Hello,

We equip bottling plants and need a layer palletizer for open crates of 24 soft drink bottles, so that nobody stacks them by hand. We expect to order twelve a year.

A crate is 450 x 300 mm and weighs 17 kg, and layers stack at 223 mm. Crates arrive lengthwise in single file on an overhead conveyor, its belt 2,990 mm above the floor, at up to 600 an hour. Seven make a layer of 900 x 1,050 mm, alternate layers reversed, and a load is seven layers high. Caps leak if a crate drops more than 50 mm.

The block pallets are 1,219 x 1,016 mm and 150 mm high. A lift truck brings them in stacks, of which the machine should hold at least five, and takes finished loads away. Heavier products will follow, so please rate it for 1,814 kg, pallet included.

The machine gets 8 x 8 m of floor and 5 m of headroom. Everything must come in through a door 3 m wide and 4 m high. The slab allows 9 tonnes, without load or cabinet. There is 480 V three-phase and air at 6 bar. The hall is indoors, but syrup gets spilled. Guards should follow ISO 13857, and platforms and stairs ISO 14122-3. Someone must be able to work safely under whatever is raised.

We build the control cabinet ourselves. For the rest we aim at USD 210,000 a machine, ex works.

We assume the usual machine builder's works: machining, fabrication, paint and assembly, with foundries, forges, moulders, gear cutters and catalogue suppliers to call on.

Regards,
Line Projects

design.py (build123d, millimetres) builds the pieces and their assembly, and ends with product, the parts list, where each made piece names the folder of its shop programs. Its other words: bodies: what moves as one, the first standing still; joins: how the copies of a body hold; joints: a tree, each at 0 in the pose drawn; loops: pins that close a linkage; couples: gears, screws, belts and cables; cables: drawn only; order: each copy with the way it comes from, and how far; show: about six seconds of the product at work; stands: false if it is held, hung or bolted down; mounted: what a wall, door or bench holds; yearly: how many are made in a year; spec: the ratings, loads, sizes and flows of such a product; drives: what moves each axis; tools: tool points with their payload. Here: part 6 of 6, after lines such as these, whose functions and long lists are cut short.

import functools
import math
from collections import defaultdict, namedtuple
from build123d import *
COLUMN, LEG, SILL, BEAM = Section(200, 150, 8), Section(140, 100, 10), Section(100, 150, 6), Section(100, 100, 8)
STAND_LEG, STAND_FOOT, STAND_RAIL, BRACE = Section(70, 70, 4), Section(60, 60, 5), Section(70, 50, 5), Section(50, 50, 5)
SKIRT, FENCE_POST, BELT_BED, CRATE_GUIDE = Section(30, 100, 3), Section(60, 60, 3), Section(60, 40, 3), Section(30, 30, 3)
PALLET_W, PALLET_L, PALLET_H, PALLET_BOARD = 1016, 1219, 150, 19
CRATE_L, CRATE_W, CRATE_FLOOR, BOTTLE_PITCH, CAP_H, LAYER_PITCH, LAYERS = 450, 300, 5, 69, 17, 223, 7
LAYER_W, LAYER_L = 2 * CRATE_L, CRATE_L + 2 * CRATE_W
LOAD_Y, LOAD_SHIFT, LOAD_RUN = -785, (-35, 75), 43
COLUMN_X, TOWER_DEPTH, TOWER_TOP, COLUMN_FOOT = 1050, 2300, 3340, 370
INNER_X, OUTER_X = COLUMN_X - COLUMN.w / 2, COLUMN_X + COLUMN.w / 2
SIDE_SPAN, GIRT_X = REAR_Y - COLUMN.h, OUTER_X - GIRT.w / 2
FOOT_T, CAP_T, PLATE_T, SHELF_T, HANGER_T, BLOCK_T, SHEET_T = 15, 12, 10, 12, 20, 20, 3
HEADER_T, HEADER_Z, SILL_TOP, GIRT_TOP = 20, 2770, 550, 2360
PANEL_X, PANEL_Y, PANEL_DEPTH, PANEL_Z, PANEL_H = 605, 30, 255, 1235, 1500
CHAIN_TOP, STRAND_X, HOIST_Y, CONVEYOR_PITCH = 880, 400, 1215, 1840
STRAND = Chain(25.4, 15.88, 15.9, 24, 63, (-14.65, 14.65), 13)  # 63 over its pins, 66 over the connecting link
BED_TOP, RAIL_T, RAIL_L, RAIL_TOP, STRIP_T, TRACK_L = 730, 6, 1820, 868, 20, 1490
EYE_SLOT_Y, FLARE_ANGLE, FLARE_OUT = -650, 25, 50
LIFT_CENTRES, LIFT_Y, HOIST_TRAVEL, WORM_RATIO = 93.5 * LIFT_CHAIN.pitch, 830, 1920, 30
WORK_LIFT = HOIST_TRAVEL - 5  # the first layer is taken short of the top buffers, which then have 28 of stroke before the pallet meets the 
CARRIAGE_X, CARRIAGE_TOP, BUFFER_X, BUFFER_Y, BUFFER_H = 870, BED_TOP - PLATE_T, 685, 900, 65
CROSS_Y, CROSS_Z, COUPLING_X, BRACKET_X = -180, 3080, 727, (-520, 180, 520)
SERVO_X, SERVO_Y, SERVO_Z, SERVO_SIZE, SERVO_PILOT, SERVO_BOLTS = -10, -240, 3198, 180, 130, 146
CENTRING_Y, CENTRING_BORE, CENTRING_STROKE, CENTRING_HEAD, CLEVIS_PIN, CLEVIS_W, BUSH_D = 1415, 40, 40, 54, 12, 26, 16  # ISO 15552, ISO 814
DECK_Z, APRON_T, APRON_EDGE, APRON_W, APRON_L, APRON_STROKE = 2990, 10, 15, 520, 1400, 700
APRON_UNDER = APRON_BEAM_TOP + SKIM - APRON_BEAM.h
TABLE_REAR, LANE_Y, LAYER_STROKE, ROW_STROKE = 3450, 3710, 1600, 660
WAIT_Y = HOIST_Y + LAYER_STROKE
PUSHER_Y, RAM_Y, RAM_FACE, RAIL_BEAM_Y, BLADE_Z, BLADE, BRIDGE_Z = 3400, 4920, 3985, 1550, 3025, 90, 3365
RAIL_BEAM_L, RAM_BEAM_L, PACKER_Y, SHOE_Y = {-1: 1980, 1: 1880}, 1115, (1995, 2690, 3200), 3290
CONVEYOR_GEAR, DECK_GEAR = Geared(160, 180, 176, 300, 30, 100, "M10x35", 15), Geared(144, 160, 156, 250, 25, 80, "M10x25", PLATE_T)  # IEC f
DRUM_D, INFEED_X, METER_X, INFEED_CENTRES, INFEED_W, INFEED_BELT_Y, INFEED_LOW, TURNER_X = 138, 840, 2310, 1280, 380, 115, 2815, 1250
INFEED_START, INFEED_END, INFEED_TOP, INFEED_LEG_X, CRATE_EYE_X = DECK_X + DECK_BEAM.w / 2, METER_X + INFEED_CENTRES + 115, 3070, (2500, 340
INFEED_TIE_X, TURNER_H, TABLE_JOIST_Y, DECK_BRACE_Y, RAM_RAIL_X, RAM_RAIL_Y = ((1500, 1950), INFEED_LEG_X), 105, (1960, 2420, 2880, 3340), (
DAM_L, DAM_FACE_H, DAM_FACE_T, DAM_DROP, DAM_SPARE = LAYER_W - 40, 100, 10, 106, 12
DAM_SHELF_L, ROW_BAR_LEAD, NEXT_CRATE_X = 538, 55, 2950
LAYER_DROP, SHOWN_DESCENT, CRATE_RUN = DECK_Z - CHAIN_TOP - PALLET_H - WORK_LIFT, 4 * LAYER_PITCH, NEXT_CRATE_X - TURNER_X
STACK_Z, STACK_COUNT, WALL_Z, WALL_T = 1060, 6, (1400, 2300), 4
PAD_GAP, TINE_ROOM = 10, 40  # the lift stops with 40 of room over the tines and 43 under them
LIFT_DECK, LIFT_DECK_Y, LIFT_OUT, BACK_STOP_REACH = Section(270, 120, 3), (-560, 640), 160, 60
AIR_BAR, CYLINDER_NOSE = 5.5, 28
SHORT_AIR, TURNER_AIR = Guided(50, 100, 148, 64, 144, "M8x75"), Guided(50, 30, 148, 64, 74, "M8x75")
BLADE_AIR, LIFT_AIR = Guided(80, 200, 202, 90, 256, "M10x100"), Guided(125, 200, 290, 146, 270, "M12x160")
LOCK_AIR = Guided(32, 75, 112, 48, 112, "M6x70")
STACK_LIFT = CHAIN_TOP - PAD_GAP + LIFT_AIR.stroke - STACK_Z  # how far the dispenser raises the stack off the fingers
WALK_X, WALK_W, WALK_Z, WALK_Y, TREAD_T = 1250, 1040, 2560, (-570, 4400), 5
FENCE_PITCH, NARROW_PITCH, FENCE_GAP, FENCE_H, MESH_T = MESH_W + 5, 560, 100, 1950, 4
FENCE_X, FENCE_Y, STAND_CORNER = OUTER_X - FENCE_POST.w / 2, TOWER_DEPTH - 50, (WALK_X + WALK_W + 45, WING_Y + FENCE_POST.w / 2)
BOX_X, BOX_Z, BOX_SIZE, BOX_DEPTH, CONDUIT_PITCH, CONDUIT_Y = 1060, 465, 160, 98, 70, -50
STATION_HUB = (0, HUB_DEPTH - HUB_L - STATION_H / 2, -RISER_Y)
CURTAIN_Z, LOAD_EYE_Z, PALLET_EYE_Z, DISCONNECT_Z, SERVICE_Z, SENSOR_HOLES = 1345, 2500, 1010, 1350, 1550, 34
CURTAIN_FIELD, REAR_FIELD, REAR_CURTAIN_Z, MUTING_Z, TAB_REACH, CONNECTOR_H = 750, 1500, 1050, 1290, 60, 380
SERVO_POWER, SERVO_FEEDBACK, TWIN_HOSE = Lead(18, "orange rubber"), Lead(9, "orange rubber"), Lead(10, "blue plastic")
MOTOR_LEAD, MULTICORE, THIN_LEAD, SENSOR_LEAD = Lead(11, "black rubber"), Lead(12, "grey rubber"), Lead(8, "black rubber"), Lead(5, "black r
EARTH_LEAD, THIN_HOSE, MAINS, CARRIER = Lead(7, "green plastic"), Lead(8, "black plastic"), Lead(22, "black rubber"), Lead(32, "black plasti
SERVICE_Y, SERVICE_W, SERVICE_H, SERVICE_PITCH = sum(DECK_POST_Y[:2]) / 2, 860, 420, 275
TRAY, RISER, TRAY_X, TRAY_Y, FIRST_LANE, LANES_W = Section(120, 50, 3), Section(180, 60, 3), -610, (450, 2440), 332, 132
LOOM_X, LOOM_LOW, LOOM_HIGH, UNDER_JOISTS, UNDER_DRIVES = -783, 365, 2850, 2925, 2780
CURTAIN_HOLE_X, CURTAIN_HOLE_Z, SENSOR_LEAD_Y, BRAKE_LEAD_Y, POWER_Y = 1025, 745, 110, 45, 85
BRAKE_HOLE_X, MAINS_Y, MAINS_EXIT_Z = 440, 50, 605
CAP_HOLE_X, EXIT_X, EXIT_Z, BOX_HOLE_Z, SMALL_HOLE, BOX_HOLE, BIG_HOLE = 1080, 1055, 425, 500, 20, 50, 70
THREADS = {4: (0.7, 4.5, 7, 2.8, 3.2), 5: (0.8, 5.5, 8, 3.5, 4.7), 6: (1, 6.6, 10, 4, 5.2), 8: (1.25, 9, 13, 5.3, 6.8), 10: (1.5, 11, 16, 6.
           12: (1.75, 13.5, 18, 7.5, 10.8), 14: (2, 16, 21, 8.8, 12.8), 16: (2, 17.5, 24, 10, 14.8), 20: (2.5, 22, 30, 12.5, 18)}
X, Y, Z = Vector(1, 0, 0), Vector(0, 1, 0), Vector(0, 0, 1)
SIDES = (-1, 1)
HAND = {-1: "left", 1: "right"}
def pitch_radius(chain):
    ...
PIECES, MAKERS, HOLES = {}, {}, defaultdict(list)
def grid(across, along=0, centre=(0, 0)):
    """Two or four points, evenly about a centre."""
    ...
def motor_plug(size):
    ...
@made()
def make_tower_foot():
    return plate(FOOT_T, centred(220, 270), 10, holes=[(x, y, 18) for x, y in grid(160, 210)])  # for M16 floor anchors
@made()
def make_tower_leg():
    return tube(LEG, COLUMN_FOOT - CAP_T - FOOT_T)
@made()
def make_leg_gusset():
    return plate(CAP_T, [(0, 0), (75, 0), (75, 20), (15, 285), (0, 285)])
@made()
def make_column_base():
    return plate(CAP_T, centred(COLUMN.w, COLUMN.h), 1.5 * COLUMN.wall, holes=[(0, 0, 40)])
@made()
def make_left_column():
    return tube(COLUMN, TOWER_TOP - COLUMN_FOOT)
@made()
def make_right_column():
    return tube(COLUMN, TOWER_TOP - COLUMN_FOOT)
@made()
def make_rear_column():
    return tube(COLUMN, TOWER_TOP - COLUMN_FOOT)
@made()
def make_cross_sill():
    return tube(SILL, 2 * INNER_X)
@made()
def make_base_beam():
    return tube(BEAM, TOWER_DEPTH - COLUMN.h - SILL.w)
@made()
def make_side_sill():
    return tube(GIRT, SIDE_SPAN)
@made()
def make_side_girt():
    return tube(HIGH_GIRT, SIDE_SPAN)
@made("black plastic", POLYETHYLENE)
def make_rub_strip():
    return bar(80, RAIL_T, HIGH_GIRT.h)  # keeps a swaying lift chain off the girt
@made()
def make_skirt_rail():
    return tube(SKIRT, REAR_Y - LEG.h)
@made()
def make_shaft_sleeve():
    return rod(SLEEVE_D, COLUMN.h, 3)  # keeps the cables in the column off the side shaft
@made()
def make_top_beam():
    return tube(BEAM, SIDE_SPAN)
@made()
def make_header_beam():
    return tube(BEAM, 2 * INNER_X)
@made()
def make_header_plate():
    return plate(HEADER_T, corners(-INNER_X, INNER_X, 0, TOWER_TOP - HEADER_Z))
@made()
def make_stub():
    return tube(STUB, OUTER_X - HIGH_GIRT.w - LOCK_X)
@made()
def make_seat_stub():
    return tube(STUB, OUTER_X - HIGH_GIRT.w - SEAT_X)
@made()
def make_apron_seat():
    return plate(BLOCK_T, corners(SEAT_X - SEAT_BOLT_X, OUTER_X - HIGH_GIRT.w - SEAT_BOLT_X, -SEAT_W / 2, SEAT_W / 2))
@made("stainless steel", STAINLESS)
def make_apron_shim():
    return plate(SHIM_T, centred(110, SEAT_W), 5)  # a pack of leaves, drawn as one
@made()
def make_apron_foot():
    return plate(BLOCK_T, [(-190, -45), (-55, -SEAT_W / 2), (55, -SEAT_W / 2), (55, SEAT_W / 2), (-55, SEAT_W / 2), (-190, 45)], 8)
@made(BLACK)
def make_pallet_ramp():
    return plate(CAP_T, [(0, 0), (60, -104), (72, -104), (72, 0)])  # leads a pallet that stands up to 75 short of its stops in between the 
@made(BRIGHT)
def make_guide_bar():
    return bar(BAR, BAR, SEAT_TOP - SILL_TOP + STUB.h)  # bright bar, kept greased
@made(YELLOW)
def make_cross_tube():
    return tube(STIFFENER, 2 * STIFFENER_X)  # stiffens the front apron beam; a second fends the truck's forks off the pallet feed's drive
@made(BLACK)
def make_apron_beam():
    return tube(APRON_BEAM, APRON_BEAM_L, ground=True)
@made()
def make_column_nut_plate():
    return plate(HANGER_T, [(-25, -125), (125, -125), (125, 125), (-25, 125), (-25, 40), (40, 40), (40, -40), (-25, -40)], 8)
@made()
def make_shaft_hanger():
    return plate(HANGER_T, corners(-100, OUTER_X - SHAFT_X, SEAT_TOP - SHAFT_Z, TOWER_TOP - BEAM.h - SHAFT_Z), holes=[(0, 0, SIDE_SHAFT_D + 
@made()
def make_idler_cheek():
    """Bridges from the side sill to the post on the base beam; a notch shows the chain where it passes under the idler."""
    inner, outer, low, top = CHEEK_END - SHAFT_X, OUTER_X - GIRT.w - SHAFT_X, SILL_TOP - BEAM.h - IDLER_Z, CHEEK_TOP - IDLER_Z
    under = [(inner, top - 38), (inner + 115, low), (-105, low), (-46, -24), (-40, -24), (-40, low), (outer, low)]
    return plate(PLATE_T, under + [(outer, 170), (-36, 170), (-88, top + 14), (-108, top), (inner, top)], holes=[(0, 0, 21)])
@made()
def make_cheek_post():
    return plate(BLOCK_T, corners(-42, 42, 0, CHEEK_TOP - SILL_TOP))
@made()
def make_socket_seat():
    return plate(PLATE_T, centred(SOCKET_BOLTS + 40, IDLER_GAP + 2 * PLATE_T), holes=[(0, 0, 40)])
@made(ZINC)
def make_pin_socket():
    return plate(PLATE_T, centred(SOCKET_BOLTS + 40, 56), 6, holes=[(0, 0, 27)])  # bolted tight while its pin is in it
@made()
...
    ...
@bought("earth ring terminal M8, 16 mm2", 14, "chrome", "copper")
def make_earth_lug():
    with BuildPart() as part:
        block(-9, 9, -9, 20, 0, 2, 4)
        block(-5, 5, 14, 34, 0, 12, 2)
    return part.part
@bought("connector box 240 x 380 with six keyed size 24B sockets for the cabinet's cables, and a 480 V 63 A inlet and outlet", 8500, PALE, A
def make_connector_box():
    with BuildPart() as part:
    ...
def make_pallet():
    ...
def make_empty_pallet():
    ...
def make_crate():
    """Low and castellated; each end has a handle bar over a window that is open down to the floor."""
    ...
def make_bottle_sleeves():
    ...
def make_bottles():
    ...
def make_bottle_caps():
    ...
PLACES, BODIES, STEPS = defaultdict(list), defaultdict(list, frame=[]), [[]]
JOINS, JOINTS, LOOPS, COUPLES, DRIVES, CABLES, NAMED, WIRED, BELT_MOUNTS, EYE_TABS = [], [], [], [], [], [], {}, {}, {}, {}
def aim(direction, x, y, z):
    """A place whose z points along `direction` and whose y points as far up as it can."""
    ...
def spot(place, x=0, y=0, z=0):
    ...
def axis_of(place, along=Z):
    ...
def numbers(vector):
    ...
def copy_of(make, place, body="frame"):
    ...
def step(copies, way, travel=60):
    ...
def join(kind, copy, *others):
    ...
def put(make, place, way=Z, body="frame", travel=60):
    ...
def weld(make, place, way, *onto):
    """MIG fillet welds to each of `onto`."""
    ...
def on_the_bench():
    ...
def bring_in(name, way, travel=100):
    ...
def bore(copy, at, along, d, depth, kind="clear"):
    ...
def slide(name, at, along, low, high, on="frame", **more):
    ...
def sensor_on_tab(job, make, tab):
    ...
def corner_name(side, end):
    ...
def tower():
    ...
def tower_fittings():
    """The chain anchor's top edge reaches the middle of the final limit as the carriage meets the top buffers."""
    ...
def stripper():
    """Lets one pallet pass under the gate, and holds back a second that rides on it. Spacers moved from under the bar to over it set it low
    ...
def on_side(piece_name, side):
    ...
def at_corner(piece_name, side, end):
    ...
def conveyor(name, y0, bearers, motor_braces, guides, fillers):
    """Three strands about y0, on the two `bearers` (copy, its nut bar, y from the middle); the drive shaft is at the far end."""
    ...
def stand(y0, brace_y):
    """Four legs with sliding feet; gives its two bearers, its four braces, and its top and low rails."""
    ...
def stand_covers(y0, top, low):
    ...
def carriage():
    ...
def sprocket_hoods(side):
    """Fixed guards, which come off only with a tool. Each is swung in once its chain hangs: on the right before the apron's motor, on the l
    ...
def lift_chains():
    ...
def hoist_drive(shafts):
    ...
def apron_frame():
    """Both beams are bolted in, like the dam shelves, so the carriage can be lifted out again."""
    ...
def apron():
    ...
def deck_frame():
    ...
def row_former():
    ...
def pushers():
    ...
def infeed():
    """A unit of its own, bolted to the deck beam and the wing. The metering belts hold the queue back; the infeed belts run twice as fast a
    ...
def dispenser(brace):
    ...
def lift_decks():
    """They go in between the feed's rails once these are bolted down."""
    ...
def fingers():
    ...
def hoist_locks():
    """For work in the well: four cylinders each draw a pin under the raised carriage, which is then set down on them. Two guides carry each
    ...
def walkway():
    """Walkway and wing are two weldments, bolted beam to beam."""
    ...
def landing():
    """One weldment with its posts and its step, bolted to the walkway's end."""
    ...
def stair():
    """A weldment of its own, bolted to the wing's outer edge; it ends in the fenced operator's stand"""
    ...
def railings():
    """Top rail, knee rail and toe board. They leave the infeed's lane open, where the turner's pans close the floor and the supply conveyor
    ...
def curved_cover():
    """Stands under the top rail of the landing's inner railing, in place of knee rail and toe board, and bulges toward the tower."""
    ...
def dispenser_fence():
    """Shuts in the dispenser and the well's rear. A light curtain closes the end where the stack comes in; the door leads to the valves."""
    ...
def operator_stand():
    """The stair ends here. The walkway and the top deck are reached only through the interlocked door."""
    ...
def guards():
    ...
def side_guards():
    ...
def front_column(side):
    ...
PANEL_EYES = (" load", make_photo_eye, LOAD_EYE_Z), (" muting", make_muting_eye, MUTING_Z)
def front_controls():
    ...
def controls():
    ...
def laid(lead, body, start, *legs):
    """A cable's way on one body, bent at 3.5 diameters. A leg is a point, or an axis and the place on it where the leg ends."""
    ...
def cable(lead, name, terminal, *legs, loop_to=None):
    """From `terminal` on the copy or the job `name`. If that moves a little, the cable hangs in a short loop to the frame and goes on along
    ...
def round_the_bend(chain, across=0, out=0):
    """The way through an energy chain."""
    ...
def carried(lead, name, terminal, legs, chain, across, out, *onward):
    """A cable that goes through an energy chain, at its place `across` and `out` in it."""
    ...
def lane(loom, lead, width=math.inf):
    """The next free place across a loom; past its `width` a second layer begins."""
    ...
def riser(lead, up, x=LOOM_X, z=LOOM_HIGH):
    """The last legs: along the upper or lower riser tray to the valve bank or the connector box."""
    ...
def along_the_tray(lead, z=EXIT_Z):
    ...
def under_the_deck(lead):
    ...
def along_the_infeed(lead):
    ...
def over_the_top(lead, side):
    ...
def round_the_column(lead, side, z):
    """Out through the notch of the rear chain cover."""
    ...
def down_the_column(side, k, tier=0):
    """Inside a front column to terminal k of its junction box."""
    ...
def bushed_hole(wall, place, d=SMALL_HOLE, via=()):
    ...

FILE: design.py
def cable_holes():
    left, right = front_column(-1), front_column(1)
    for side in SIDES:
        bushed_hole(front_column(side), aim(-Y, side * CURTAIN_HOLE_X, 0, CURTAIN_HOLE_Z))
        for _, _, z in PANEL_EYES:
            bushed_hole(on_side("Panel return", side), aim(X * -side, side * PANEL_X, SENSOR_LEAD_Y, z))
            bushed_hole(front_column(side), aim(X * -side, side * INNER_X, SENSOR_LEAD_Y, z))
        join("press", put(make_large_grommet, Pos(side * CAP_HOLE_X, COLUMN.h / 2, TOWER_TOP + RAIL_T)), at_corner("Column cap", side, -1))
    for z in (EXIT_Z, MAINS_EXIT_Z):
        bushed_hole(left, aim(Y, -EXIT_X, COLUMN.h, z), BIG_HOLE, [X * 150])
    bushed_hole(right, aim(-X, INNER_X, BRAKE_LEAD_Y, CROSS_Z), via=[Y * 200])
    bushed_hole(right, aim(-X, INNER_X, SENSOR_LEAD_Y, SILL_TOP + 16))
    bushed_hole(NAMED["Header plate-1"], aim(Y, BRAKE_HOLE_X, HEADER_T, CROSS_Z))
    bore(right, Vector(INNER_X, COLUMN.h / 2, PALLET_EYE_Z), X, 12, COLUMN.wall + 2)
    for end in SIDES:
        bore(left, Vector(-OUTER_X, MAINS_Y, DISCONNECT_Z + end * 70), X, 32, COLUMN.wall + 2)


def tower_wiring():
    plug, beside = motor_plug(CONVEYOR_GEAR), (X, -450)
    cable(SERVO_FEEDBACK, "Servo motor-1", (40, 150, -331), (Z, 3420), Vector(-835, -200, 3335), Vector(-835, 70, 3445), (X, -1098), (Z, 700), Vector(-1078, 70, 520), *along_the_tray(SERVO_FEEDBACK))
    cable(SERVO_POWER, "Servo plug-1", (0, 124, -405), Vector(-600, SERVO_Y, 3308), Vector(-855, SERVO_Y, 3305), Vector(-855, POWER_Y, 3420), (X, -1094), (Z, 620), Vector(-1063, POWER_Y, 550), *along_the_tray(SERVO_POWER))
    for end in SIDES:
        cable(MAINS, "Disconnect-1", (COLUMN.h / 2 - MAINS_Y, end * 70, 0), (X, end * 12 - EXIT_X), *along_the_tray(MAINS, MAINS_EXIT_Z))
    cable(MULTICORE, "Terminal strip-1", (12, 18, 22), (Z, BOX_HOLE_Z), (Y, 55), *along_the_tray(MULTICORE))
    cable(SENSOR_LEAD, "Brake caliper-1", (-CROSS_Y - 6, -95, 19), (X, 300), Vector(BRAKE_HOLE_X, -45, CROSS_Z - 45), (Z, CROSS_Z), (Y, BRAKE_LEAD_Y), (X, 990), Vector(BOX_X - 8, 90, CROSS_Z), *down_the_column(1, -1, 1))
    cable(MOTOR_LEAD, "Conveyor motor-2", plug, beside, (Z, 625), (Y, 135), *along_the_tray(MOTOR_LEAD))
    cable(MOTOR_LEAD, "Conveyor motor-3", plug, beside, (Z, LOOM_LOW), *riser(MOTOR_LEAD, -1))
    cable(MULTICORE, "Terminal strip-1", (44, 18, 34), (Z, BOX_HOLE_Z), (X, BOX_X - 44), (Z, BOX_Z - 7))
    cable(THIN_LEAD, "Terminal strip-1", (47.5, -10, 35), (X, BOX_X - 47.5))
    for k, side in enumerate(SIDES, 1):
        cable(THIN_LEAD, f"Control station-{k}", STATION_HUB, (Z, BOX_Z - 7))
        cable(THIN_LEAD, f"Light curtain-{k}", (0, -390, 25), (Z, 850), (X, side * 1077), (Z, CURTAIN_HOLE_Z), (X, side * CURTAIN_HOLE_X), (Y, 28), Vector(side * BOX_X, 28, 660), *down_the_column(side, 0))
        for tier, (job, _, z) in enumerate(PANEL_EYES):
            cable(SENSOR_LEAD, HAND[side] + job, (side * 25, 0, 12), Vector(side * (PANEL_X - 30), 170, z), (Y, SENSOR_LEAD_Y), *down_the_column(side, 1 - tier, tier))
        for end in SIDES:
            x, y = TRAY_X + 30 + 8 * side + 4 * end, HOIST_Y + end * LIFT_Y - 45
            cable(SENSOR_LEAD, corner_name(side, end) + " slack chain", (-side * end * 25, 0, 9), (X, side * 890), (Z, 440), (Y, y), (X, x), (Y, y + 100 - 50 * end), Vector(x, y + 280 - 120 * end, LOOM_LOW + 24), *riser(SENSOR_LEAD, -1))
    cable(SENSOR_LEAD, "pallet out", (0, 0, 0), *down_the_column(1, -2))
    cable(SENSOR_LEAD, "Whisker switch-1", (0, 22, -45), (Y, SENSOR_LEAD_Y - 3), (Z, SILL_TOP + 16), *down_the_column(1, -1))
    cable(SENSOR_LEAD, "end of muting", (-25, 0, 9), (X, -260), (Y, SENSOR_LEAD_Y + 3), (Z, SILL_TOP + 16), *down_the_column(1, -1, -1))
    cable(SENSOR_LEAD, "Beacon-1", (12.5, 0, 40), *down_the_column(1, 2))
    cable(SENSOR_LEAD, "pallet in", (25, 0, 9), (Y, TOWER_DEPTH), (Z, LOOM_LOW), *riser(SENSOR_LEAD, -1))
    cable(SENSOR_LEAD, "hoist down", (-25, 0, 9), (Z, LOOM_LOW + 20), *riser(SENSOR_LEAD, -1))
    for job, side in (("hoist up", -1), ("hoist final limit", 1)):
        cable(SENSOR_LEAD, job, (25, 0, 9), (Z, UNDER_DRIVES + 30), (X, side * 785), *under_the_deck(SENSOR_LEAD))


def carriage_wiring():
    def from_the_trough(lead):
        offset = lane("trough", lead)
        z = GIRT_TOP + 80 + offset
        return (X, -1035), (Y, 1400), Vector(-GIRT_X, 1500, 2660 + offset), (Y, 1820 + offset), (Z, z), *round_the_column(lead, -1, z)

    chain, hose, above = "hoist chain", TWIN_HOSE, BED_TOP + 20
    CABLES.append({"d": CARRIER.d, "finish": CARRIER.finish, "through": round_the_bend(chain)})
    carried(MOTOR_LEAD, "Conveyor motor-1", motor_plug(CONVEYOR_GEAR), [(X, -450), (Y, 1120), (Z, 630), (X, -700), (Z, above - 10)], chain, -7, -4, *from_the_trough(MOTOR_LEAD))
    carried(hose, "left pallet stop", (TURNER_AIR.width / 2, 0, -70), [(X, -320), (Z, 715), (X, -640), (Y, 680), (Z, above), (Y, 1105)], chain, 7, -4, *from_the_trough(hose))
    cable(hose, "right pallet stop", (TURNER_AIR.width / 2, 0, -70), (X, 85), (Z, 600), (X, -85), (Z, CHAIN_TOP - 95), (X, (TURNER_AIR.width - STRAND_X) / 2))
    for end in SIDES:
        carried(SENSOR_LEAD, corner_name(-1, end) + " pallet end", (0, -15, 9), [(Z, 935), (X, -550), (Z, 890), (Y, HOIST_Y + end * 520), (Z, above + 20), (Y, 1110 + 6 * end)], chain, 9 * end, 7, *from_the_trough(SENSOR_LEAD))
    port, drop_y, cross_y = (CENTRING_HEAD / 2, 0, HEAD_Z[0] + HEAD_L / 2), CENTRING_Y + 90, HOIST_Y + 10
    carried(THIN_HOSE, "left centring", (-port[0], *port[1:]), [(Y, CENTRING_Y - 90), (Z, above + 60), (Y, 1150)], chain, 0, 9, *from_the_trough(THIN_HOSE))
    right, left = (WIRED[hand + " centring"] for hand in ("right", "left"))
    link = laid(THIN_HOSE, "hoist", spot(right.place, -port[0], *port[1:]), (Y, drop_y), (Z, above + 20), (X, 780), (Y, cross_y), (Z, CARRIAGE_TOP - 15), (X, -780),
                (Z, above + 20), (Y, drop_y), (X, spot(left.place, *port).X), (Z, spot(left.place).Z), spot(left.place, *port))
    link[0][0], link[-1][0] = right.body, left.body
    CABLES.append({"d": THIN_HOSE.d, "finish": THIN_HOSE.finish, "through": link})


def deck_wiring():
    plug, forward, box_side = motor_plug(DECK_GEAR), (Y, PUSHER_Y), (Y, SERVICE_Y - SERVICE_PITCH + 120)
    cable(MOTOR_LEAD, "Deck motor-1", plug, (Y, 200), *over_the_top(MOTOR_LEAD, 1))
    cable(MOTOR_LEAD, "Deck motor-2", plug, (Y, 4290), (Z, UNDER_DRIVES), forward, *under_the_deck(MOTOR_LEAD))
    cable(MOTOR_LEAD, "Deck motor-3", plug, (X, -1030), (Z, UNDER_JOISTS), (X, LOOM_X), *riser(MOTOR_LEAD, 1))
    cable(MOTOR_LEAD, "Deck motor-4", plug, (X, -330), (Z, LOOM_HIGH), (Y, DECK_BRACE_Y[1]), (X, -668), forward, *under_the_deck(MOTOR_LEAD))
    cable(THIN_LEAD, "Head drum stator-1", (0, -15, 5), (Z, UNDER_DRIVES), forward, (X, 773), *under_the_deck(THIN_LEAD))
    cable(THIN_LEAD, "Metering drum stator-1", (0, -15, 5), (Z, UNDER_DRIVES), (X, METER_X - 100), *along_the_infeed(THIN_LEAD))
    cable(SENSOR_LEAD, "top of load", (25, 0, 9), (Y, 650), (Z, APRON_UNDER - 8), (Y, 170), *over_the_top(SENSOR_LEAD, 1))
    for job, x in (("apron home", -820), ("apron out", -10)):
        cable(SENSOR_LEAD, job, (25, 0, 9), (X, x), (Y, 1928), (Z, UNDER_JOISTS), *riser(SENSOR_LEAD, 1))
    cable(SENSOR_LEAD, "layer pusher home", (25, 0, 9), (Y, SHOE_Y), (X, 797), *under_the_deck(SENSOR_LEAD))
    cable(SENSOR_LEAD, "layer pusher out", (-25, 0, 9), (Y, SHOE_Y - LAYER_STROKE), (X, 805), (Y, 2100), *under_the_deck(SENSOR_LEAD))
    for k, (job, y) in enumerate((("row pusher home", RAM_Y), ("row pusher out", RAM_Y - ROW_STROKE))):
        cable(SENSOR_LEAD, job, (25 - 50 * k, 0, 9), (Y, y), (X, 25 + 8 * k), (Z, UNDER_DRIVES + 40), forward, *under_the_deck(SENSOR_LEAD))
    for job, x in zip(("crate at turner", "crate metered"), CRATE_EYE_X):
        cable(SENSOR_LEAD, job, (25, 0, 9), (X, x - 50), (Y, 3480), (Z, 3020), *along_the_infeed(SENSOR_LEAD))
    cable(EARTH_LEAD, "Earth lug-1", (0, 34, 8), (Z, SERVICE_Z + 120), box_side)
    cable(THIN_LEAD, "Valve bank-1", (91, 55, 54), (Z, SERVICE_Z + SERVICE_H - 50), box_side)
    cable(THIN_LEAD, "Air service unit-1", (62, 66, 40), (Z, SERVICE_Z + SERVICE_H - 80), box_side)


def fence_wiring():
    lead, over_the_door, foot = THIN_LEAD, FENCE_H + 40, WALK_Z + 40
    inside, socket = FENCE_X - FENCE_POST.w / 2 - 6, (0, -REAR_FIELD / 2 - 15, 25)
    cable(lead, "right rear curtain", socket, (Z, 200), (X, inside - 30), (Y, 4300), Vector(inside, 4000, LOOM_LOW - 25), *riser(lead, -1))
    cable(lead, "left rear curtain", socket, (Z, 200), (X, 30 - inside), (Y, 4400), Vector(-inside, 4400, 400), (Z, over_the_door), *riser(lead, 1, z=over_the_door + 100))
    cable(lead, "dispenser station", STATION_HUB, (Z, 1000), (Y, 4440), (Z, over_the_door), *riser(lead, 1, z=over_the_door + 100))
    cable(lead, "dispenser door", (0, 60, 15), (Z, 1150), (Y, FENCE_Y + FENCE_PITCH - 40), (Z, over_the_door + 15), *riser(lead, 1, z=over_the_door + 100))
    cable(lead, "operator station", STATION_HUB, (Z, foot), (Y, 3448), (X, 2430), (Z, UNDER_DRIVES), *along_the_infeed(lead))
    cable(lead, "deck station", STATION_HUB, (Z, UNDER_DRIVES), *along_the_infeed(lead))
    cable(lead, "deck door", (0, -60, 15), (Z, foot), *along_the_infeed(lead))


def air_lines():
    hose, end_port, lock_port = TWIN_HOSE, (0, 0, -CYLINDER_NOSE - SHORT_AIR.length), (0, LOCK_AIR.thick / 2, -70)
    cable(hose, "Air service unit-1", (-90, 0, 19), (Y, SERVICE_Y + SERVICE_PITCH - 120))
    for side in SIDES:
        cable(hose, HAND[side] + " dam", end_port, (X, side * 900), (Y, HOIST_Y + 125), *over_the_top(hose, side))
        front, rear = (corner_name(side, end) + " hoist lock" for end in SIDES)
        tee = spot(WIRED[rear].place, 0, LOCK_AIR.thick / 2, -95)
        cable(hose, front, lock_port, (Z, GIRT_TOP + 120), (X, side * GIRT_X), (Y, tee.Y - 100), (X, tee.X), (Y, tee.Y), tee)
        cable(hose, rear, lock_port, (Z, GIRT_TOP + 140), (X, side * (GIRT_X + 12)), *round_the_column(hose, side, GIRT_TOP + 140))
    cable(hose, "front dam", end_port, (Y, 200), (X, -150), *over_the_top(hose, -1))
    cable(hose, "left finger", (SHORT_AIR.width / 2, 0, -147), (Y, 2960), (Z, LOOM_LOW), *riser(hose, -1, -797))
    cable(hose, "right finger", (-SHORT_AIR.width / 2, 0, -147), (Y, 3000), (Z, LOOM_LOW), *riser(hose, -1))
    cable(hose, "dispenser lift", (LIFT_AIR.width / 2, 0, -150), (X, -300), *riser(hose, -1))
    cable(hose, "turner lift", (-TURNER_AIR.width / 2, 0, -95), *along_the_infeed(hose))
    cable(hose, "crate stop", (0, 0, -CYLINDER_NOSE - TURNER_AIR.length), (Z, UNDER_DRIVES), *along_the_infeed(hose))
    cable(hose, "Turner actuator-1", (-105, 0, 50), (X, TURNER_X - 150), (Z, 2860), loop_to=(Vector(TURNER_X - 150, 3580, UNDER_DRIVES - 30), *along_the_infeed(hose)))
    chain = "layer pusher chain"
    CABLES.append({"d": CARRIER.d, "finish": CARRIER.finish, "through": round_the_bend(chain)})
    carried(hose, "pusher blade", (BLADE_AIR.width / 2, 0, -245), [(X, 160), (Z, BRIDGE_Z + 60), (Y, 3470), (X, 680), Vector(680, 3215, 3260)], chain, 0, 0, (X, 930), *over_the_top(hose, 1))


# ---------------------------------------------------------------- pallets and crates

NEXT_LAYER = [f"layer crate {k}" for k in range(1, 8)]
FINGERS_OUT = {HAND[side] + " finger": -SHORT_AIR.stroke for side in SIDES}


def full_crate(place, body, way, travel, *under):
    crate, *_, caps = step([copy_of(make, place, body) for make in (make_crate, make_bottles, make_bottle_sleeves, make_bottle_caps)], way, travel)
    join("rests", crate, *under)
    return caps


def layer_pattern(place):
    """Two rows of two crates, and ahead of them three end on."""
    pattern = [Pos(x, y, 0) for x, y in reversed(grid(CRATE_L, CRATE_W, (0, CRATE_L / 2)))]
    pattern += [Pos(k * CRATE_W, (CRATE_L - LAYER_L) / 2, 0) * Rot(0, 0, 90) for k in (-1, 0, 1)]
    return [place * crate for crate in pattern]


def bears(below, crate):
    gap, room = spot(crate) - spot(below.place), [abs(a) + abs(b) for a, b in zip(*(axis_of(at, Vector(CRATE_L / 2, CRATE_W / 2, 0)) for at in (crate, below.place)))]
    return below.piece != "Bottle caps" or abs(gap.X) < room[0] - BOTTLE_PITCH and abs(gap.Y) < room[1] - BOTTLE_PITCH


def goods():
    """The finished load, the pallet stack, and the next layer and crate."""
    on_the_bench()
    under = [put(make_pallet, Pos(0, LOAD_Y, CHAIN_TOP), body="full load")]
    for k in range(LAYERS):
        layer = Pos(LOAD_SHIFT[0], LOAD_Y + LOAD_SHIFT[1], CHAIN_TOP + PALLET_H + k * LAYER_PITCH) * Rot(0, 0, 180 * k)
        under = [full_crate(place, "full load", Z, 20, *[below for below in under if bears(below, place)]) for place in layer_pattern(layer)]
    bring_in("finished load", [Z * 200, Y * -1500])
    slide("full load", Vector(0, LOAD_Y, CHAIN_TOP), -Y, 0, LOAD_RUN, loose=True)  # the slide ends at the whisker, which the pallet then bends aside
    drop, in_the_well = STACK_Z - CHAIN_TOP, {"layer pusher": LAYER_STROKE}
    loaded = drop - WORK_LIFT - LAYER_DROP
    put(make_empty_pallet, Pos(0, WAIT_Y, STACK_Z), Y, "lowest pallet", 2000)
    STEPS[-1][-1]["aside"] = {name: [side * SHORT_AIR.stroke, 0, 0] for side in SIDES for name in BODIES[HAND[side] + " finger"]}
    under = []
    for k in range(1, STACK_COUNT):
        pallet = put(make_empty_pallet, Pos(0, WAIT_Y, STACK_Z + k * PALLET_H), Y, "pallet stack", 2000)
        join("rests", pallet, *under)
        under = [pallet]
    slide("pallet stack", Vector(0, WAIT_Y, STACK_Z), -Z, -STACK_LIFT, PALLET_H, loose=True, after={"lowest pallet": drop, "dispenser lift": -LIFT_OUT, **FINGERS_OUT})
    for name, place in zip(NEXT_LAYER, layer_pattern(Pos(0, WAIT_Y, DECK_Z))):
        full_crate(place, name, -Y, 400)
        slide(name, spot(place), -Z, 0, LAYER_DROP + SHOWN_DESCENT, "layer pusher", loose=True, after={**in_the_well, "lowest pallet": loaded * (name == NEXT_LAYER[0])})
    slide("lowest pallet", Vector(0, WAIT_Y, STACK_Z), -Z, loaded, drop, NEXT_LAYER[0], loose=True, after=in_the_well)
    full_crate(Pos(NEXT_CRATE_X, LANE_Y, DECK_Z), "next crate", Z, 20)
    slide("next crate", Vector(NEXT_CRATE_X, LANE_Y, DECK_Z), -X, 0, CRATE_RUN, "turner", loose=True)


def lay_out():
    """Tower, carriage, apron beams, stands, deck, rail beams, infeed, walkway, wing, landing and stair are separate weldments that are bolted together."""
    tower()
    tower_fittings()
    stripper()
    cable_holes()
    guards()
    carriage()
    front_controls()
    apron_frame()
    for name, y, brace_y, fillers in (("discharge conveyor", HOIST_Y - CONVEYOR_PITCH, -280, [make_filler_plate, make_switch_plate]),
                                      ("pallet feed", HOIST_Y + CONVEYOR_PITCH, LAYER_STROKE - CONVEYOR_PITCH + LIFT_AIR.thick / 2 + HANGER_T + BRACE.w / 2, [])):
        bearers, braces, top, low = stand(y, brace_y)
        if fillers:
            sensor_on_tab("end of muting", make_muting_eye, weld(make_sensor_tab, Pos(-STRAND_X / 2, y + EYE_SLOT_Y - TAB_REACH, BED_TOP), Z, bearers[0][0]))
        else:
            dispenser(braces[1])
        conveyor(name, y, bearers, braces[2:], [make_pallet_guide, make_aisle_guide if fillers else make_pallet_guide], fillers)
        stand_covers(y, top, low)
    lift_decks()
    deck_frame()
    hoist_drive(lift_chains())
    sprocket_hoods(1)
    apron()
    sprocket_hoods(-1)
    row_former()
    pushers()
    fingers()
    hoist_locks()
    side_guards()
    controls()
    dispenser_fence()
    walkway()
    landing()
    stair()
    operator_stand()
    railings()
    curved_cover()
    infeed()
    tower_wiring()
    carriage_wiring()
    deck_wiring()
    fence_wiring()
    air_lines()
    goods()


lay_out()

for piece_name, holes in HOLES.items():
    tapped = [{"male": False, "d": hole.d, "pitch": THREADS[hole.d][0], "from": numbers(hole.at), "to": numbers(hole.at + hole.along * hole.depth)} for hole in holes if hole.kind == "tapped"]
    if tapped and "bought" in PIECES[piece_name]:
        PIECES[piece_name]["threads"] = tapped


def show():
    """One cycle: the dispenser sets down a pallet, pallet and layer enter the well, the pallet is centred, the hoist meets the layer, the apron strips it, and the hoist takes it down."""
    strand_turn, all_dams, stack_drop = math.degrees(1 / pitch_radius(STRAND)), ("left dam", "right dam", "front dam"), STACK_Z - CHAIN_TOP
    pallet_stops, drum_turn, one_down = ("left pallet stop", "right pallet stop"), -math.degrees(2 * CRATE_RUN / DRUM_D), PALLET_H - TINE_ROOM
    rockers, stack, under_stack = ("left centring", "right centring"), ("lowest pallet", "pallet stack"), stack_drop + PAD_GAP - LIFT_OUT
    moves = [
        (0.4, {"dispenser lift": under_stack, "full load": LOAD_RUN, "discharge conveyor": LOAD_RUN * strand_turn}),
        (0.4, {"dispenser lift": under_stack + STACK_LIFT, **dict.fromkeys(stack, -STACK_LIFT), **FINGERS_OUT}),
        (1, {"dispenser lift": under_stack - one_down, **dict.fromkeys(stack, one_down), "apron": APRON_STROKE, "next crate": CRATE_RUN, "infeed belts": drum_turn, "metering belts": drum_turn / 2,
             **dict.fromkeys((*pallet_stops, "crate stop"), TURNER_AIR.stroke)}),
        (0.3, dict.fromkeys(FINGERS_OUT, 0)),
        (0.3, {"dispenser lift": under_stack - stack_drop, "lowest pallet": stack_drop, "pallet stack": PALLET_H}),
        (1.6, {"dispenser lift": -LIFT_OUT, "layer pusher": LAYER_STROKE, "pallet feed": LAYER_STROKE * strand_turn, "carriage conveyor": LAYER_STROKE * strand_turn,
               "turner lift": TURNER_AIR.stroke, "crate stop": 0}),
        (0.3, dict.fromkeys(rockers, CENTRING_STROKE - 1)),
        (1.6, {"hoist": WORK_LIFT, "lowest pallet": stack_drop - WORK_LIFT, **dict.fromkeys(all_dams, SHORT_AIR.stroke - DAM_SPARE), "turner": 90}),
        (0.9, {"apron": 0, "turner lift": 0, "row rollers": -720}),
        (0.4, {**dict.fromkeys(NEXT_LAYER, LAYER_DROP), "lowest pallet": stack_drop - WORK_LIFT - LAYER_DROP, **dict.fromkeys(all_dams, 0), "pusher blade": -BLADE_AIR.stroke}),
        (1.1, {"hoist": WORK_LIFT - SHOWN_DESCENT, **dict.fromkeys(NEXT_LAYER, LAYER_DROP + SHOWN_DESCENT), "row pusher": ROW_STROKE}),
        (0.7, {"row pusher": 0, "dispenser lift": 0}),
    ]
    return [{"move": move, "seconds": seconds} for seconds, move in moves]


def copies(name):
    return [place * MAKERS[name]() for place in PLACES[name]]


if __name__ == "__main__":
    assembly = Compound(children=[
        *copies("Tower foot"),  # Tower foot
        *copies("Tower leg"),  # Tower leg
        *copies("Leg gusset"),  # Leg gusset
        *copies("Column base"),  # Column base
        *copies("Left column"),  # Left column
        *copies("Rear column"),  # Rear column
        *copies("Column nut plate"),  # Column nut plate
        *copies("Right column"),  # Right column
        *copies("Cross sill"),  # Cross sill
        *copies("Header beam"),  # Header beam
        *copies("Header plate"),  # Header plate
        *copies("Jack block"),  # Jack block
        *copies("Rear header"),  # Rear header
        *copies("Rear rail"),  # Rear rail
        *copies("Gate upright"),  # Gate upright
        *copies("Magazine gate"),  # Magazine gate
        *copies("Gate rail"),  # Gate rail
        *copies("Base beam"),  # Base beam
        *copies("Side sill"),  # Side sill
        *copies("Skirt rail"),  # Skirt rail
        *copies("Side girt"),  # Side girt
        *copies("Hoist trough"),  # Hoist trough
        *copies("Stub"),  # Stub
        *copies("Seat stub"),  # Seat stub
        *copies("Apron seat"),  # Apron seat
        *copies("Guide bar"),  # Guide bar
        *copies("Lock shelf"),  # Lock shelf
        *copies("Lock guide"),  # Lock guide
        *copies("Cheek post"),  # Cheek post
        *copies("Idler cheek"),  # Idler cheek
        *copies("Socket seat"),  # Socket seat
        *copies("Sensor tab"),  # Sensor tab
        *copies("Buffer bracket"),  # Buffer bracket
        *copies("Buffer plate"),  # Buffer plate
        *copies("Top beam"),  # Top beam
        *copies("Column cap"),  # Column cap
        *copies("Shaft hanger"),  # Shaft hanger
        *copies("Inner panel"),  # Inner panel
        *copies("Panel return"),  # Panel return
        *copies("Panel rib"),  # Panel rib
        *copies("Gearbox shelf"),  # Gearbox shelf
        *copies("Shelf gusset"),  # Shelf gusset
        *copies("Shelf lip"),  # Shelf lip
        *copies("Curtain hoop"),  # Curtain hoop
        *copies("Shaft sleeve"),  # Shaft sleeve
        *copies("Cable tray"),  # Cable tray
        *copies("Tie strip"),  # Tie strip
        *copies("Sensor pad"),  # Sensor pad
        *copies("Proximity switch"),  # Proximity switch
        *copies("Cap screw M4x25"),  # Cap screw M4x25
        *copies("Spacer"),  # Spacer
        *copies("Cap screw M8x75"),  # Cap screw M8x75
        *copies("Lock nut M8"),  # Lock nut M8
        *copies("Rub strip"),  # Rub strip
        *copies("Flat screw M6x16"),  # Flat screw M6x16
        *copies("Buffer"),  # Buffer
        *copies("Stripper bar"),  # Stripper bar
        *copies("Cap screw M8x90"),  # Cap screw M8x90
        *copies("Stripper block"),  # Stripper block
        *copies("Small grommet"),  # Small grommet
        *copies("Large grommet"),  # Large grommet
        *copies("Rear guard"),  # Rear guard
        *copies("Button screw M5x10"),  # Button screw M5x10
        *copies("Lift beam"),  # Lift beam
        *copies("Beam web"),  # Beam web
        *copies("Carriage stringer"),  # Carriage stringer
        *copies("Carriage brace"),  # Carriage brace
        *copies("Beam flange"),  # Beam flange
        *copies("Beam rib"),  # Beam rib
        *copies("Beam end"),  # Beam end
        *copies("Pin holder"),  # Pin holder
        *copies("Locating pin"),  # Locating pin
        *copies("Slotted bracket"),  # Slotted bracket
        *copies("Cylinder post"),  # Cylinder post
        *copies("Side roller block"),  # Side roller block
        *copies("End roller block"),  # End roller block
        *copies("Motor plate"),  # Motor plate
        *copies("Rail side"),  # Rail side
        *copies("Chain track"),  # Chain track
        *copies("Jack lug"),  # Jack lug
        *copies("Bearing pad"),  # Bearing pad
        *copies("Rail foot"),  # Rail foot
        *copies("Pallet stop mount"),  # Pallet stop mount
        *copies("Rail tie"),  # Rail tie
        *copies("Middle foot"),  # Middle foot
        *copies("Eye strut"),  # Eye strut
        *copies("Flange bearing"),  # Flange bearing
        *copies("Flange bearing ring"),  # Flange bearing ring
        *copies("Bolt M14x30"),  # Bolt M14x30
        *copies("Strand sprocket"),  # Strand sprocket
        *copies("Drive sprocket"),  # Drive sprocket
        *copies("Conveyor shaft"),  # Conveyor shaft
        *copies("Shaft key"),  # Shaft key
        *copies("Set screw M8x10"),  # Set screw M8x10
        *copies("Conveyor motor"),  # Conveyor motor
        *copies("Conveyor motor shaft"),  # Conveyor motor shaft
        *copies("Bolt M10x35"),  # Bolt M10x35
        *copies("Drive chain"),  # Drive chain
        *copies("Wear strip"),  # Wear strip
        *copies("Flat screw M6x30"),  # Flat screw M6x30
        *copies("Strand idler race"),  # Strand idler race
        *copies("Strand idler"),  # Strand idler
        *copies("Take up block"),  # Take up block
        *copies("Cap screw M8x50"),  # Cap screw M8x50
        *copies("Bolt M12x120"),  # Bolt M12x120
        *copies("Lock nut M12"),  # Lock nut M12
        *copies("Strand chain"),  # Strand chain
        *copies("Turner cylinder"),  # Turner cylinder
        *copies("Turner cylinder rods"),  # Turner cylinder rods
        *copies("Pop up stop"),  # Pop up stop
        *copies("Carriage filler"),  # Carriage filler
        *copies("Button screw M6x12"),  # Button screw M6x12
        *copies("Photo eye"),  # Photo eye
        *copies("Roller stud"),  # Roller stud
        *copies("Guide roller"),  # Guide roller
        *copies("Thin nut M20x1.5"),  # Thin nut M20x1.5
        *copies("Chain anchor"),  # Chain anchor
        *copies("Bolt M12x60"),  # Bolt M12x60
        *copies("Chain adjuster"),  # Chain adjuster
        *copies("Anchor keeper"),  # Anchor keeper
        *copies("Bolt M8x20"),  # Bolt M8x20
        *copies("Rocker bar"),  # Rocker bar
        *copies("Rocker lever"),  # Rocker lever
        *copies("Rail arm"),  # Rail arm
        *copies("Centring rail"),  # Centring rail
        *copies("Rocker arm"),  # Rocker arm
        *copies("Rocker journal"),  # Rocker journal
        *copies("Left pivot bracket"),  # Left pivot bracket
        *copies("Bolt M14x40"),  # Bolt M14x40
        *copies("Lock nut M14"),  # Lock nut M14
        *copies("Right pivot bracket"),  # Right pivot bracket
        *copies("Pivot bush"),  # Pivot bush
        *copies("Centring cylinder"),  # Centring cylinder
        *copies("Centring rod"),  # Centring rod
        *copies("Clevis pin"),  # Clevis pin
        *copies("Pin socket"),  # Pin socket
        *copies("Large washer M10"),  # Large washer M10
        *copies("Bolt M10x25"),  # Bolt M10x25
        *copies("Carrier arm"),  # Carrier arm
        *copies("Carrier bracket"),  # Carrier bracket
        *copies("Button screw M5x16"),  # Button screw M5x16
        *copies("Lock nut M5"),  # Lock nut M5
        *copies("Left box"),  # Left box
        *copies("Cross conduit"),  # Cross conduit
        *copies("Conduit strap"),  # Conduit strap
        *copies("Right box"),  # Right box
        *copies("Bolt M8x60"),  # Bolt M8x60
        *copies("Terminal strip"),  # Terminal strip
        *copies("Cap screw M6x20"),  # Cap screw M6x20
        *copies("Box grommet"),  # Box grommet
        *copies("Box lid"),  # Box lid
        *copies("Riser conduit"),  # Riser conduit
        *copies("Control station"),  # Control station
        *copies("Stop button"),  # Stop button
        *copies("Cap screw M6x70"),  # Cap screw M6x70
        *copies("Light curtain"),  # Light curtain
        *copies("Cap screw M4x30"),  # Cap screw M4x30
        *copies("Lock nut M4"),  # Lock nut M4
        *copies("Muting eye"),  # Muting eye
        *copies("Apron shim"),  # Apron shim
        *copies("Apron beam"),  # Apron beam
        *copies("Apron foot"),  # Apron foot
        *copies("Top stop"),  # Top stop
        *copies("Cross tube"),  # Cross tube
        *copies("Drive plate"),  # Drive plate
        *copies("Idler plate"),  # Idler plate
        *copies("Eye arm"),  # Eye arm
        *copies("End stop"),  # End stop
        *copies("Flat screw M6x45"),  # Flat screw M6x45
        *copies("Slide buffer"),  # Slide buffer
        *copies("Large washer M12"),  # Large washer M12
        *copies("Bolt M12x40"),  # Bolt M12x40
        *copies("Pallet ramp"),  # Pallet ramp
        *copies("Stand pad"),  # Stand pad
        *copies("Stand foot"),  # Stand foot
        *copies("Foot nut bar"),  # Foot nut bar
        *copies("Stand leg"),  # Stand leg
        *copies("Leg cap"),  # Leg cap
        *copies("Bolt M10x20"),  # Bolt M10x20
        *copies("Stand rail"),  # Stand rail
        *copies("Stand brace"),  # Stand brace
        *copies("Stand bearer"),  # Stand bearer
        *copies("Bearer nut bar"),  # Bearer nut bar
        *copies("Guide bracket"),  # Guide bracket
        *copies("Pallet guide"),  # Pallet guide
        *copies("Aisle guide"),  # Aisle guide
        *copies("Filler plate"),  # Filler plate
        *copies("Switch plate"),  # Switch plate
        *copies("Stand cover"),  # Stand cover
        *copies("Long foot"),  # Long foot
        *copies("Lift mount"),  # Lift mount
        *copies("Lift cylinder"),  # Lift cylinder
        *copies("Lift cylinder rods"),  # Lift cylinder rods
        *copies("Cap screw M12x160"),  # Cap screw M12x160
        *copies("Lift arm"),  # Lift arm
        *copies("Cap screw M12x30"),  # Cap screw M12x30
        *copies("Back stop arm"),  # Back stop arm
        *copies("Lift deck"),  # Lift deck
        *copies("Short strut"),  # Short strut
        *copies("Lift deck rib"),  # Lift deck rib
        *copies("Bolting plate"),  # Bolting plate
        *copies("Post foot"),  # Post foot
        *copies("Deck post"),  # Deck post
        *copies("Deck beam"),  # Deck beam
        *copies("Cleat"),  # Cleat
        *copies("Deck girt"),  # Deck girt
        *copies("Finger girt"),  # Finger girt
        *copies("Cylinder shelf"),  # Cylinder shelf
        *copies("Finger rest"),  # Finger rest
        *copies("Wall arm"),  # Wall arm
        *copies("Magazine wall"),  # Magazine wall
        *copies("Service plate"),  # Service plate
        *copies("Lower riser tray"),  # Lower riser tray
        *copies("Upper riser tray"),  # Upper riser tray
        *copies("Table joist"),  # Table joist
        *copies("Roller rail"),  # Roller rail
        *copies("Row stop"),  # Row stop
        *copies("Pressure plate"),  # Pressure plate
        *copies("Ram beam"),  # Ram beam
        *copies("Shaft bearing"),  # Shaft bearing
        *copies("Shaft bearing ring"),  # Shaft bearing ring
        *copies("Bolt M16x50"),  # Bolt M16x50
        *copies("Bolt M16x40"),  # Bolt M16x40
        *copies("Sprocket pan"),  # Sprocket pan
        *copies("Lift sprocket"),  # Lift sprocket
        *copies("Side shaft"),  # Side shaft
        *copies("Lift idler race"),  # Lift idler race
        *copies("Lift idler"),  # Lift idler
        *copies("Bolt M20x90"),  # Bolt M20x90
        *copies("Lock nut M20"),  # Lock nut M20
        *copies("Lift chain"),  # Lift chain
        *copies("Left gearbox"),  # Left gearbox
        *copies("Left hand hub"),  # Left hand hub
        *copies("Left hand worm"),  # Left hand worm
        *copies("Bolt M12x25"),  # Bolt M12x25
        *copies("Coupling half"),  # Coupling half
        *copies("Right gearbox"),  # Right gearbox
        *copies("Gearbox hub"),  # Gearbox hub
        *copies("Gearbox worm"),  # Gearbox worm
        *copies("Cross shaft"),  # Cross shaft
        *copies("Shaft pulley"),  # Shaft pulley
        *copies("Hoist belt"),  # Hoist belt
        *copies("Brake caliper"),  # Brake caliper
        *copies("Brake disc"),  # Brake disc
        *copies("Bracket foot"),  # Bracket foot
        *copies("Bracket web"),  # Bracket web
        *copies("Bolt M8x35"),  # Bolt M8x35
        *copies("Servo base"),  # Servo base
        *copies("Servo ledge"),  # Servo ledge
        *copies("Servo plate"),  # Servo plate
        *copies("Thin nut M12"),  # Thin nut M12
        *copies("Servo motor"),  # Servo motor
        *copies("Servo rotor"),  # Servo rotor
        *copies("Servo plug"),  # Servo plug
        *copies("Servo pulley"),  # Servo pulley
        *copies("Coupling guard"),  # Coupling guard
        *copies("Guard top"),  # Guard top
        *copies("Guard window"),  # Guard window
        *copies("Bolt M8x12"),  # Bolt M8x12
        *copies("Sprocket hood"),  # Sprocket hood
        *copies("Apron rail"),  # Apron rail
        *copies("Guide block"),  # Guide block
        *copies("Apron half"),  # Apron half
        *copies("Low apron post"),  # Low apron post
        *copies("Apron striker"),  # Apron striker
        *copies("Belt clamp"),  # Belt clamp
        *copies("Cap screw M5x30"),  # Cap screw M5x30
        *copies("High apron post"),  # High apron post
        *copies("Dam shelf"),  # Dam shelf
        *copies("Short cylinder"),  # Short cylinder
        *copies("Short cylinder rods"),  # Short cylinder rods
        *copies("Dam"),  # Dam
        *copies("Dam face"),  # Dam face
        *copies("Deck motor"),  # Deck motor
        *copies("Deck motor shaft"),  # Deck motor shaft
        *copies("Drive pulley"),  # Drive pulley
        *copies("Idler pulley race"),  # Idler pulley race
        *copies("Idler pulley"),  # Idler pulley
        *copies("Bolt M12x90"),  # Bolt M12x90
        *copies("Apron belt"),  # Apron belt
        *copies("Roller belt"),  # Roller belt
        *copies("Pressure strip"),  # Pressure strip
        *copies("Compression limiter"),  # Compression limiter
        *copies("Row roller axle"),  # Row roller axle
        *copies("Row roller"),  # Row roller
        *copies("Layer table"),  # Layer table
        *copies("Rail shim"),  # Rail shim
        *copies("Drive rail beam"),  # Drive rail beam
        *copies("Rail packer"),  # Rail packer
        *copies("Lock nut M10"),  # Lock nut M10
        *copies("Pusher rail"),  # Pusher rail
        *copies("Rail beam"),  # Rail beam
        *copies("Pusher trough"),  # Pusher trough
        *copies("Pusher bridge"),  # Pusher bridge
        *copies("Blade mount"),  # Blade mount
        *copies("Pusher cheek"),  # Pusher cheek
        *copies("Pusher shoe"),  # Pusher shoe
        *copies("Pusher belt post"),  # Pusher belt post
        *copies("Shoe striker"),  # Shoe striker
        *copies("Pusher belt"),  # Pusher belt
        *copies("Blade cylinder"),  # Blade cylinder
        *copies("Blade cylinder rods"),  # Blade cylinder rods
        *copies("Cap screw M10x100"),  # Cap screw M10x100
        *copies("Pusher blade"),  # Pusher blade
        *copies("Ram rail"),  # Ram rail
        *copies("Ram"),  # Ram
        *copies("Row bar"),  # Row bar
        *copies("Ram belt"),  # Ram belt
        *copies("Rod plate"),  # Rod plate
        *copies("Pallet finger"),  # Pallet finger
        *copies("Lock cylinder"),  # Lock cylinder
        *copies("Lock cylinder rods"),  # Lock cylinder rods
        *copies("Lock link"),  # Lock link
        *copies("Lock pin"),  # Lock pin
        *copies("Front chain cover"),  # Front chain cover
        *copies("Mesh panel"),  # Mesh panel
        *copies("Apron hood"),  # Apron hood
        *copies("Hood end"),  # Hood end
        *copies("Rear chain cover"),  # Rear chain cover
        *copies("Disconnect"),  # Disconnect
        *copies("Beacon"),  # Beacon
        *copies("Valve bank"),  # Valve bank
        *copies("Air service unit"),  # Air service unit
        *copies("Connector box"),  # Connector box
        *copies("Earth lug"),  # Earth lug
        *copies("Whisker switch"),  # Whisker switch
        *copies("Switch whisker"),  # Switch whisker
        *copies("Fence post"),  # Fence post
        *copies("Door frame"),  # Door frame
        *copies("Door leaf"),  # Door leaf
        *copies("Door interlock"),  # Door interlock
        *copies("Rear light curtain"),  # Rear light curtain
        *copies("Station plate"),  # Station plate
        *copies("Walk post"),  # Walk post
        *copies("Post splice"),  # Post splice
        *copies("Walk beam"),  # Walk beam
        *copies("Bolt M10x70"),  # Bolt M10x70
        *copies("Outer walk beam"),  # Outer walk beam
        *copies("Front joist"),  # Front joist
        *copies("Walk joist"),  # Walk joist
        *copies("Inner wing beam"),  # Inner wing beam
        *copies("Wing beam"),  # Wing beam
        *copies("Wing joist"),  # Wing joist
        *copies("Front walk plate"),  # Front walk plate
        *copies("Walk plate"),  # Walk plate
        *copies("Wing plate"),  # Wing plate
        *copies("Landing post"),  # Landing post
        *copies("Knee brace"),  # Knee brace
        *copies("Step base"),  # Step base
        *copies("Walk hanger"),  # Walk hanger
        *copies("Landing beam"),  # Landing beam
        *copies("Step tie"),  # Step tie
        *copies("Riser plate"),  # Riser plate
        *copies("Landing plate"),  # Landing plate
        *copies("Step stringer"),  # Step stringer
        *copies("Stair tread"),  # Stair tread
        *copies("Tread end"),  # Tread end
        *copies("Step screen"),  # Step screen
        *copies("Screen rim"),  # Screen rim
        *copies("Step handrail"),  # Step handrail
        *copies("Stair stringer"),  # Stair stringer
        *copies("Short railing"),  # Short railing
        *copies("Stair handrail"),  # Stair handrail
        *copies("Tread grip"),  # Tread grip
        *copies("Stand post"),  # Stand post
        *copies("Narrow mesh panel"),  # Narrow mesh panel
        *copies("Railing post"),  # Railing post
        *copies("Short toe board"),  # Short toe board
        *copies("Stub railing"),  # Stub railing
        *copies("Stub toe board"),  # Stub toe board
        *copies("End railing"),  # End railing
        *copies("End toe board"),  # End toe board
        *copies("Cover hoop"),  # Cover hoop
        *copies("Curved cover"),  # Curved cover
        *copies("Cover handle"),  # Cover handle
        *copies("Infeed side"),  # Infeed side
        *copies("Turner mount"),  # Turner mount
        *copies("Belt bed"),  # Belt bed
        *copies("Turner pan"),  # Turner pan
        *copies("Turner fence"),  # Turner fence
        *copies("Crate guide"),  # Crate guide
        *copies("Tail guard"),  # Tail guard
        *copies("Turner adapter"),  # Turner adapter
        *copies("Turner actuator"),  # Turner actuator
        *copies("Turner table"),  # Turner table
        *copies("Turner disc"),  # Turner disc
        *copies("Turner grip"),  # Turner grip
        *copies("Head drum stator"),  # Head drum stator
        *copies("Head drum"),  # Head drum
        *copies("Tail drum axle"),  # Tail drum axle
        *copies("Tail drum"),  # Tail drum
        *copies("Infeed belt"),  # Infeed belt
        *copies("Metering drum stator"),  # Metering drum stator
        *copies("Metering drum"),  # Metering drum
        *copies("Pallet"),  # Pallet
        *copies("Crate"),  # Crate
        *copies("Bottles"),  # Bottles
        *copies("Bottle sleeves"),  # Bottle sleeves
        *copies("Bottle caps"),  # Bottle caps
        *copies("Empty pallet"),  # Empty pallet
    ])

product = {
    "name": "High-level layer palletizer for bottle crates",
    "yearly": 12,
    "pieces": PIECES,
    "bodies": dict(BODIES),
    "joins": JOINS,
    "joints": JOINTS,
    "loops": LOOPS,
    "couples": COUPLES,
    "drives": DRIVES,
    "tools": [{"on": "Strand chain-2", "at": [0, HOIST_Y, CHAIN_TOP], "payload_kg": 1814}],  # the carriage's middle strand
    "stands": False,
    "mounted": [name for name, copy in NAMED.items() if copy.piece in ("Tower foot", "Stand pad", "Post foot", "Long foot")],  # on the plant's M16 floor anchors
    # Supply rails. The cabinet is left out; its cables end at the keyed sockets of the connector box:
    #   480 V three-phase with earth, 60 A: from the plant to the box's inlet, by 4 x 16 mm2 to the lockable main disconnect and back, and from the outlet to the cabinet,
    #     there through a breaker each to the servo drive, nine inverters and the 24 V supply. Locked off, the disconnect leaves all dead and the air dumped.
    #   24 V, 10 A, from the cabinet's fused power supply, for brakes, sensors, valves, door locks and the beacon
    #   air, 5.5 bar, from the plant through the service unit to the valve bank
    # Earth: a lead of its own from the connector box to a bolt on the deck frame, the bolted joints from there, and a core in each motor cable, which also earths the carriage and both stands.
    # Hoist servo, 28 A and 58 A peak: servo drive, unbroken orange 4 x 6 mm2 cable. Its encoder: thin orange cable to the same drive.
    # Hoist brake, 24 V 2 A: the servo drive's safe brake output, by the multicore, the junction boxes and a lead up the right column and through the header.
    # Three conveyor motors, 4.2 A: an inverter, brake relay and encoder input each, one hybrid cable each.
    # Apron, layer pusher, row pusher and row roller motors, 2.3 A: an inverter, brake relay and encoder input each, one hybrid cable each.
    # Two drum motors, 1.2 A: an inverter each, and a brake relay for the metering drum, 7 x 0.75 mm2.
    # Five stop buttons, both light curtains, both door interlocks, the hoist's final limit and four slack chain switches go to the safety controller,
    #   which takes the torque off every drive, lets the brakes and the blade's rod lock close and opens the dump valve.
    #   Those at the front go by riser conduits, junction boxes and the grey multicore, the others by a lead each. The doors unlock only at standstill.
    # Muting, outward only: while the discharge runs and both muting eyes inside the tower see the load, the safety controller bridges the front curtain and lights the muting lamp.
    #   The eye under the discharge conveyor ends this once the pallet is through the curtain, at the latest after 6 s. The key selector overrides it to clear a stopped load.
    #   The rear curtain is never muted: a stack is set in with the machine at rest, which is then reset at the dispenser's station.
    # Load eyes, front pallet eye, whisker switch, selectors and beacon: controller inputs and an output, by the same boxes and multicore.
    # Rear pallet eye, two pallet eyes on the carriage, top of load eye, two crate eyes, and a switch at each end of hoist, apron and both pushers: controller inputs, a lead each.
    # Valve bank: 24 V and fieldbus in one lead. Dump valve: a lead from the safety controller. The 5/3 valve stops the dispenser lift one pallet down.
    # An energy chain in a trough takes the cables and hoses to the carriage, another those to the layer pusher.
    # Each air drive has two hoses and a lead for its reed switches, drawn together as one
    "cables": CABLES,
    "order": STEPS[0],
    "show": show(),
    "spec": {"grams": 6650000, "volts": 480},
}
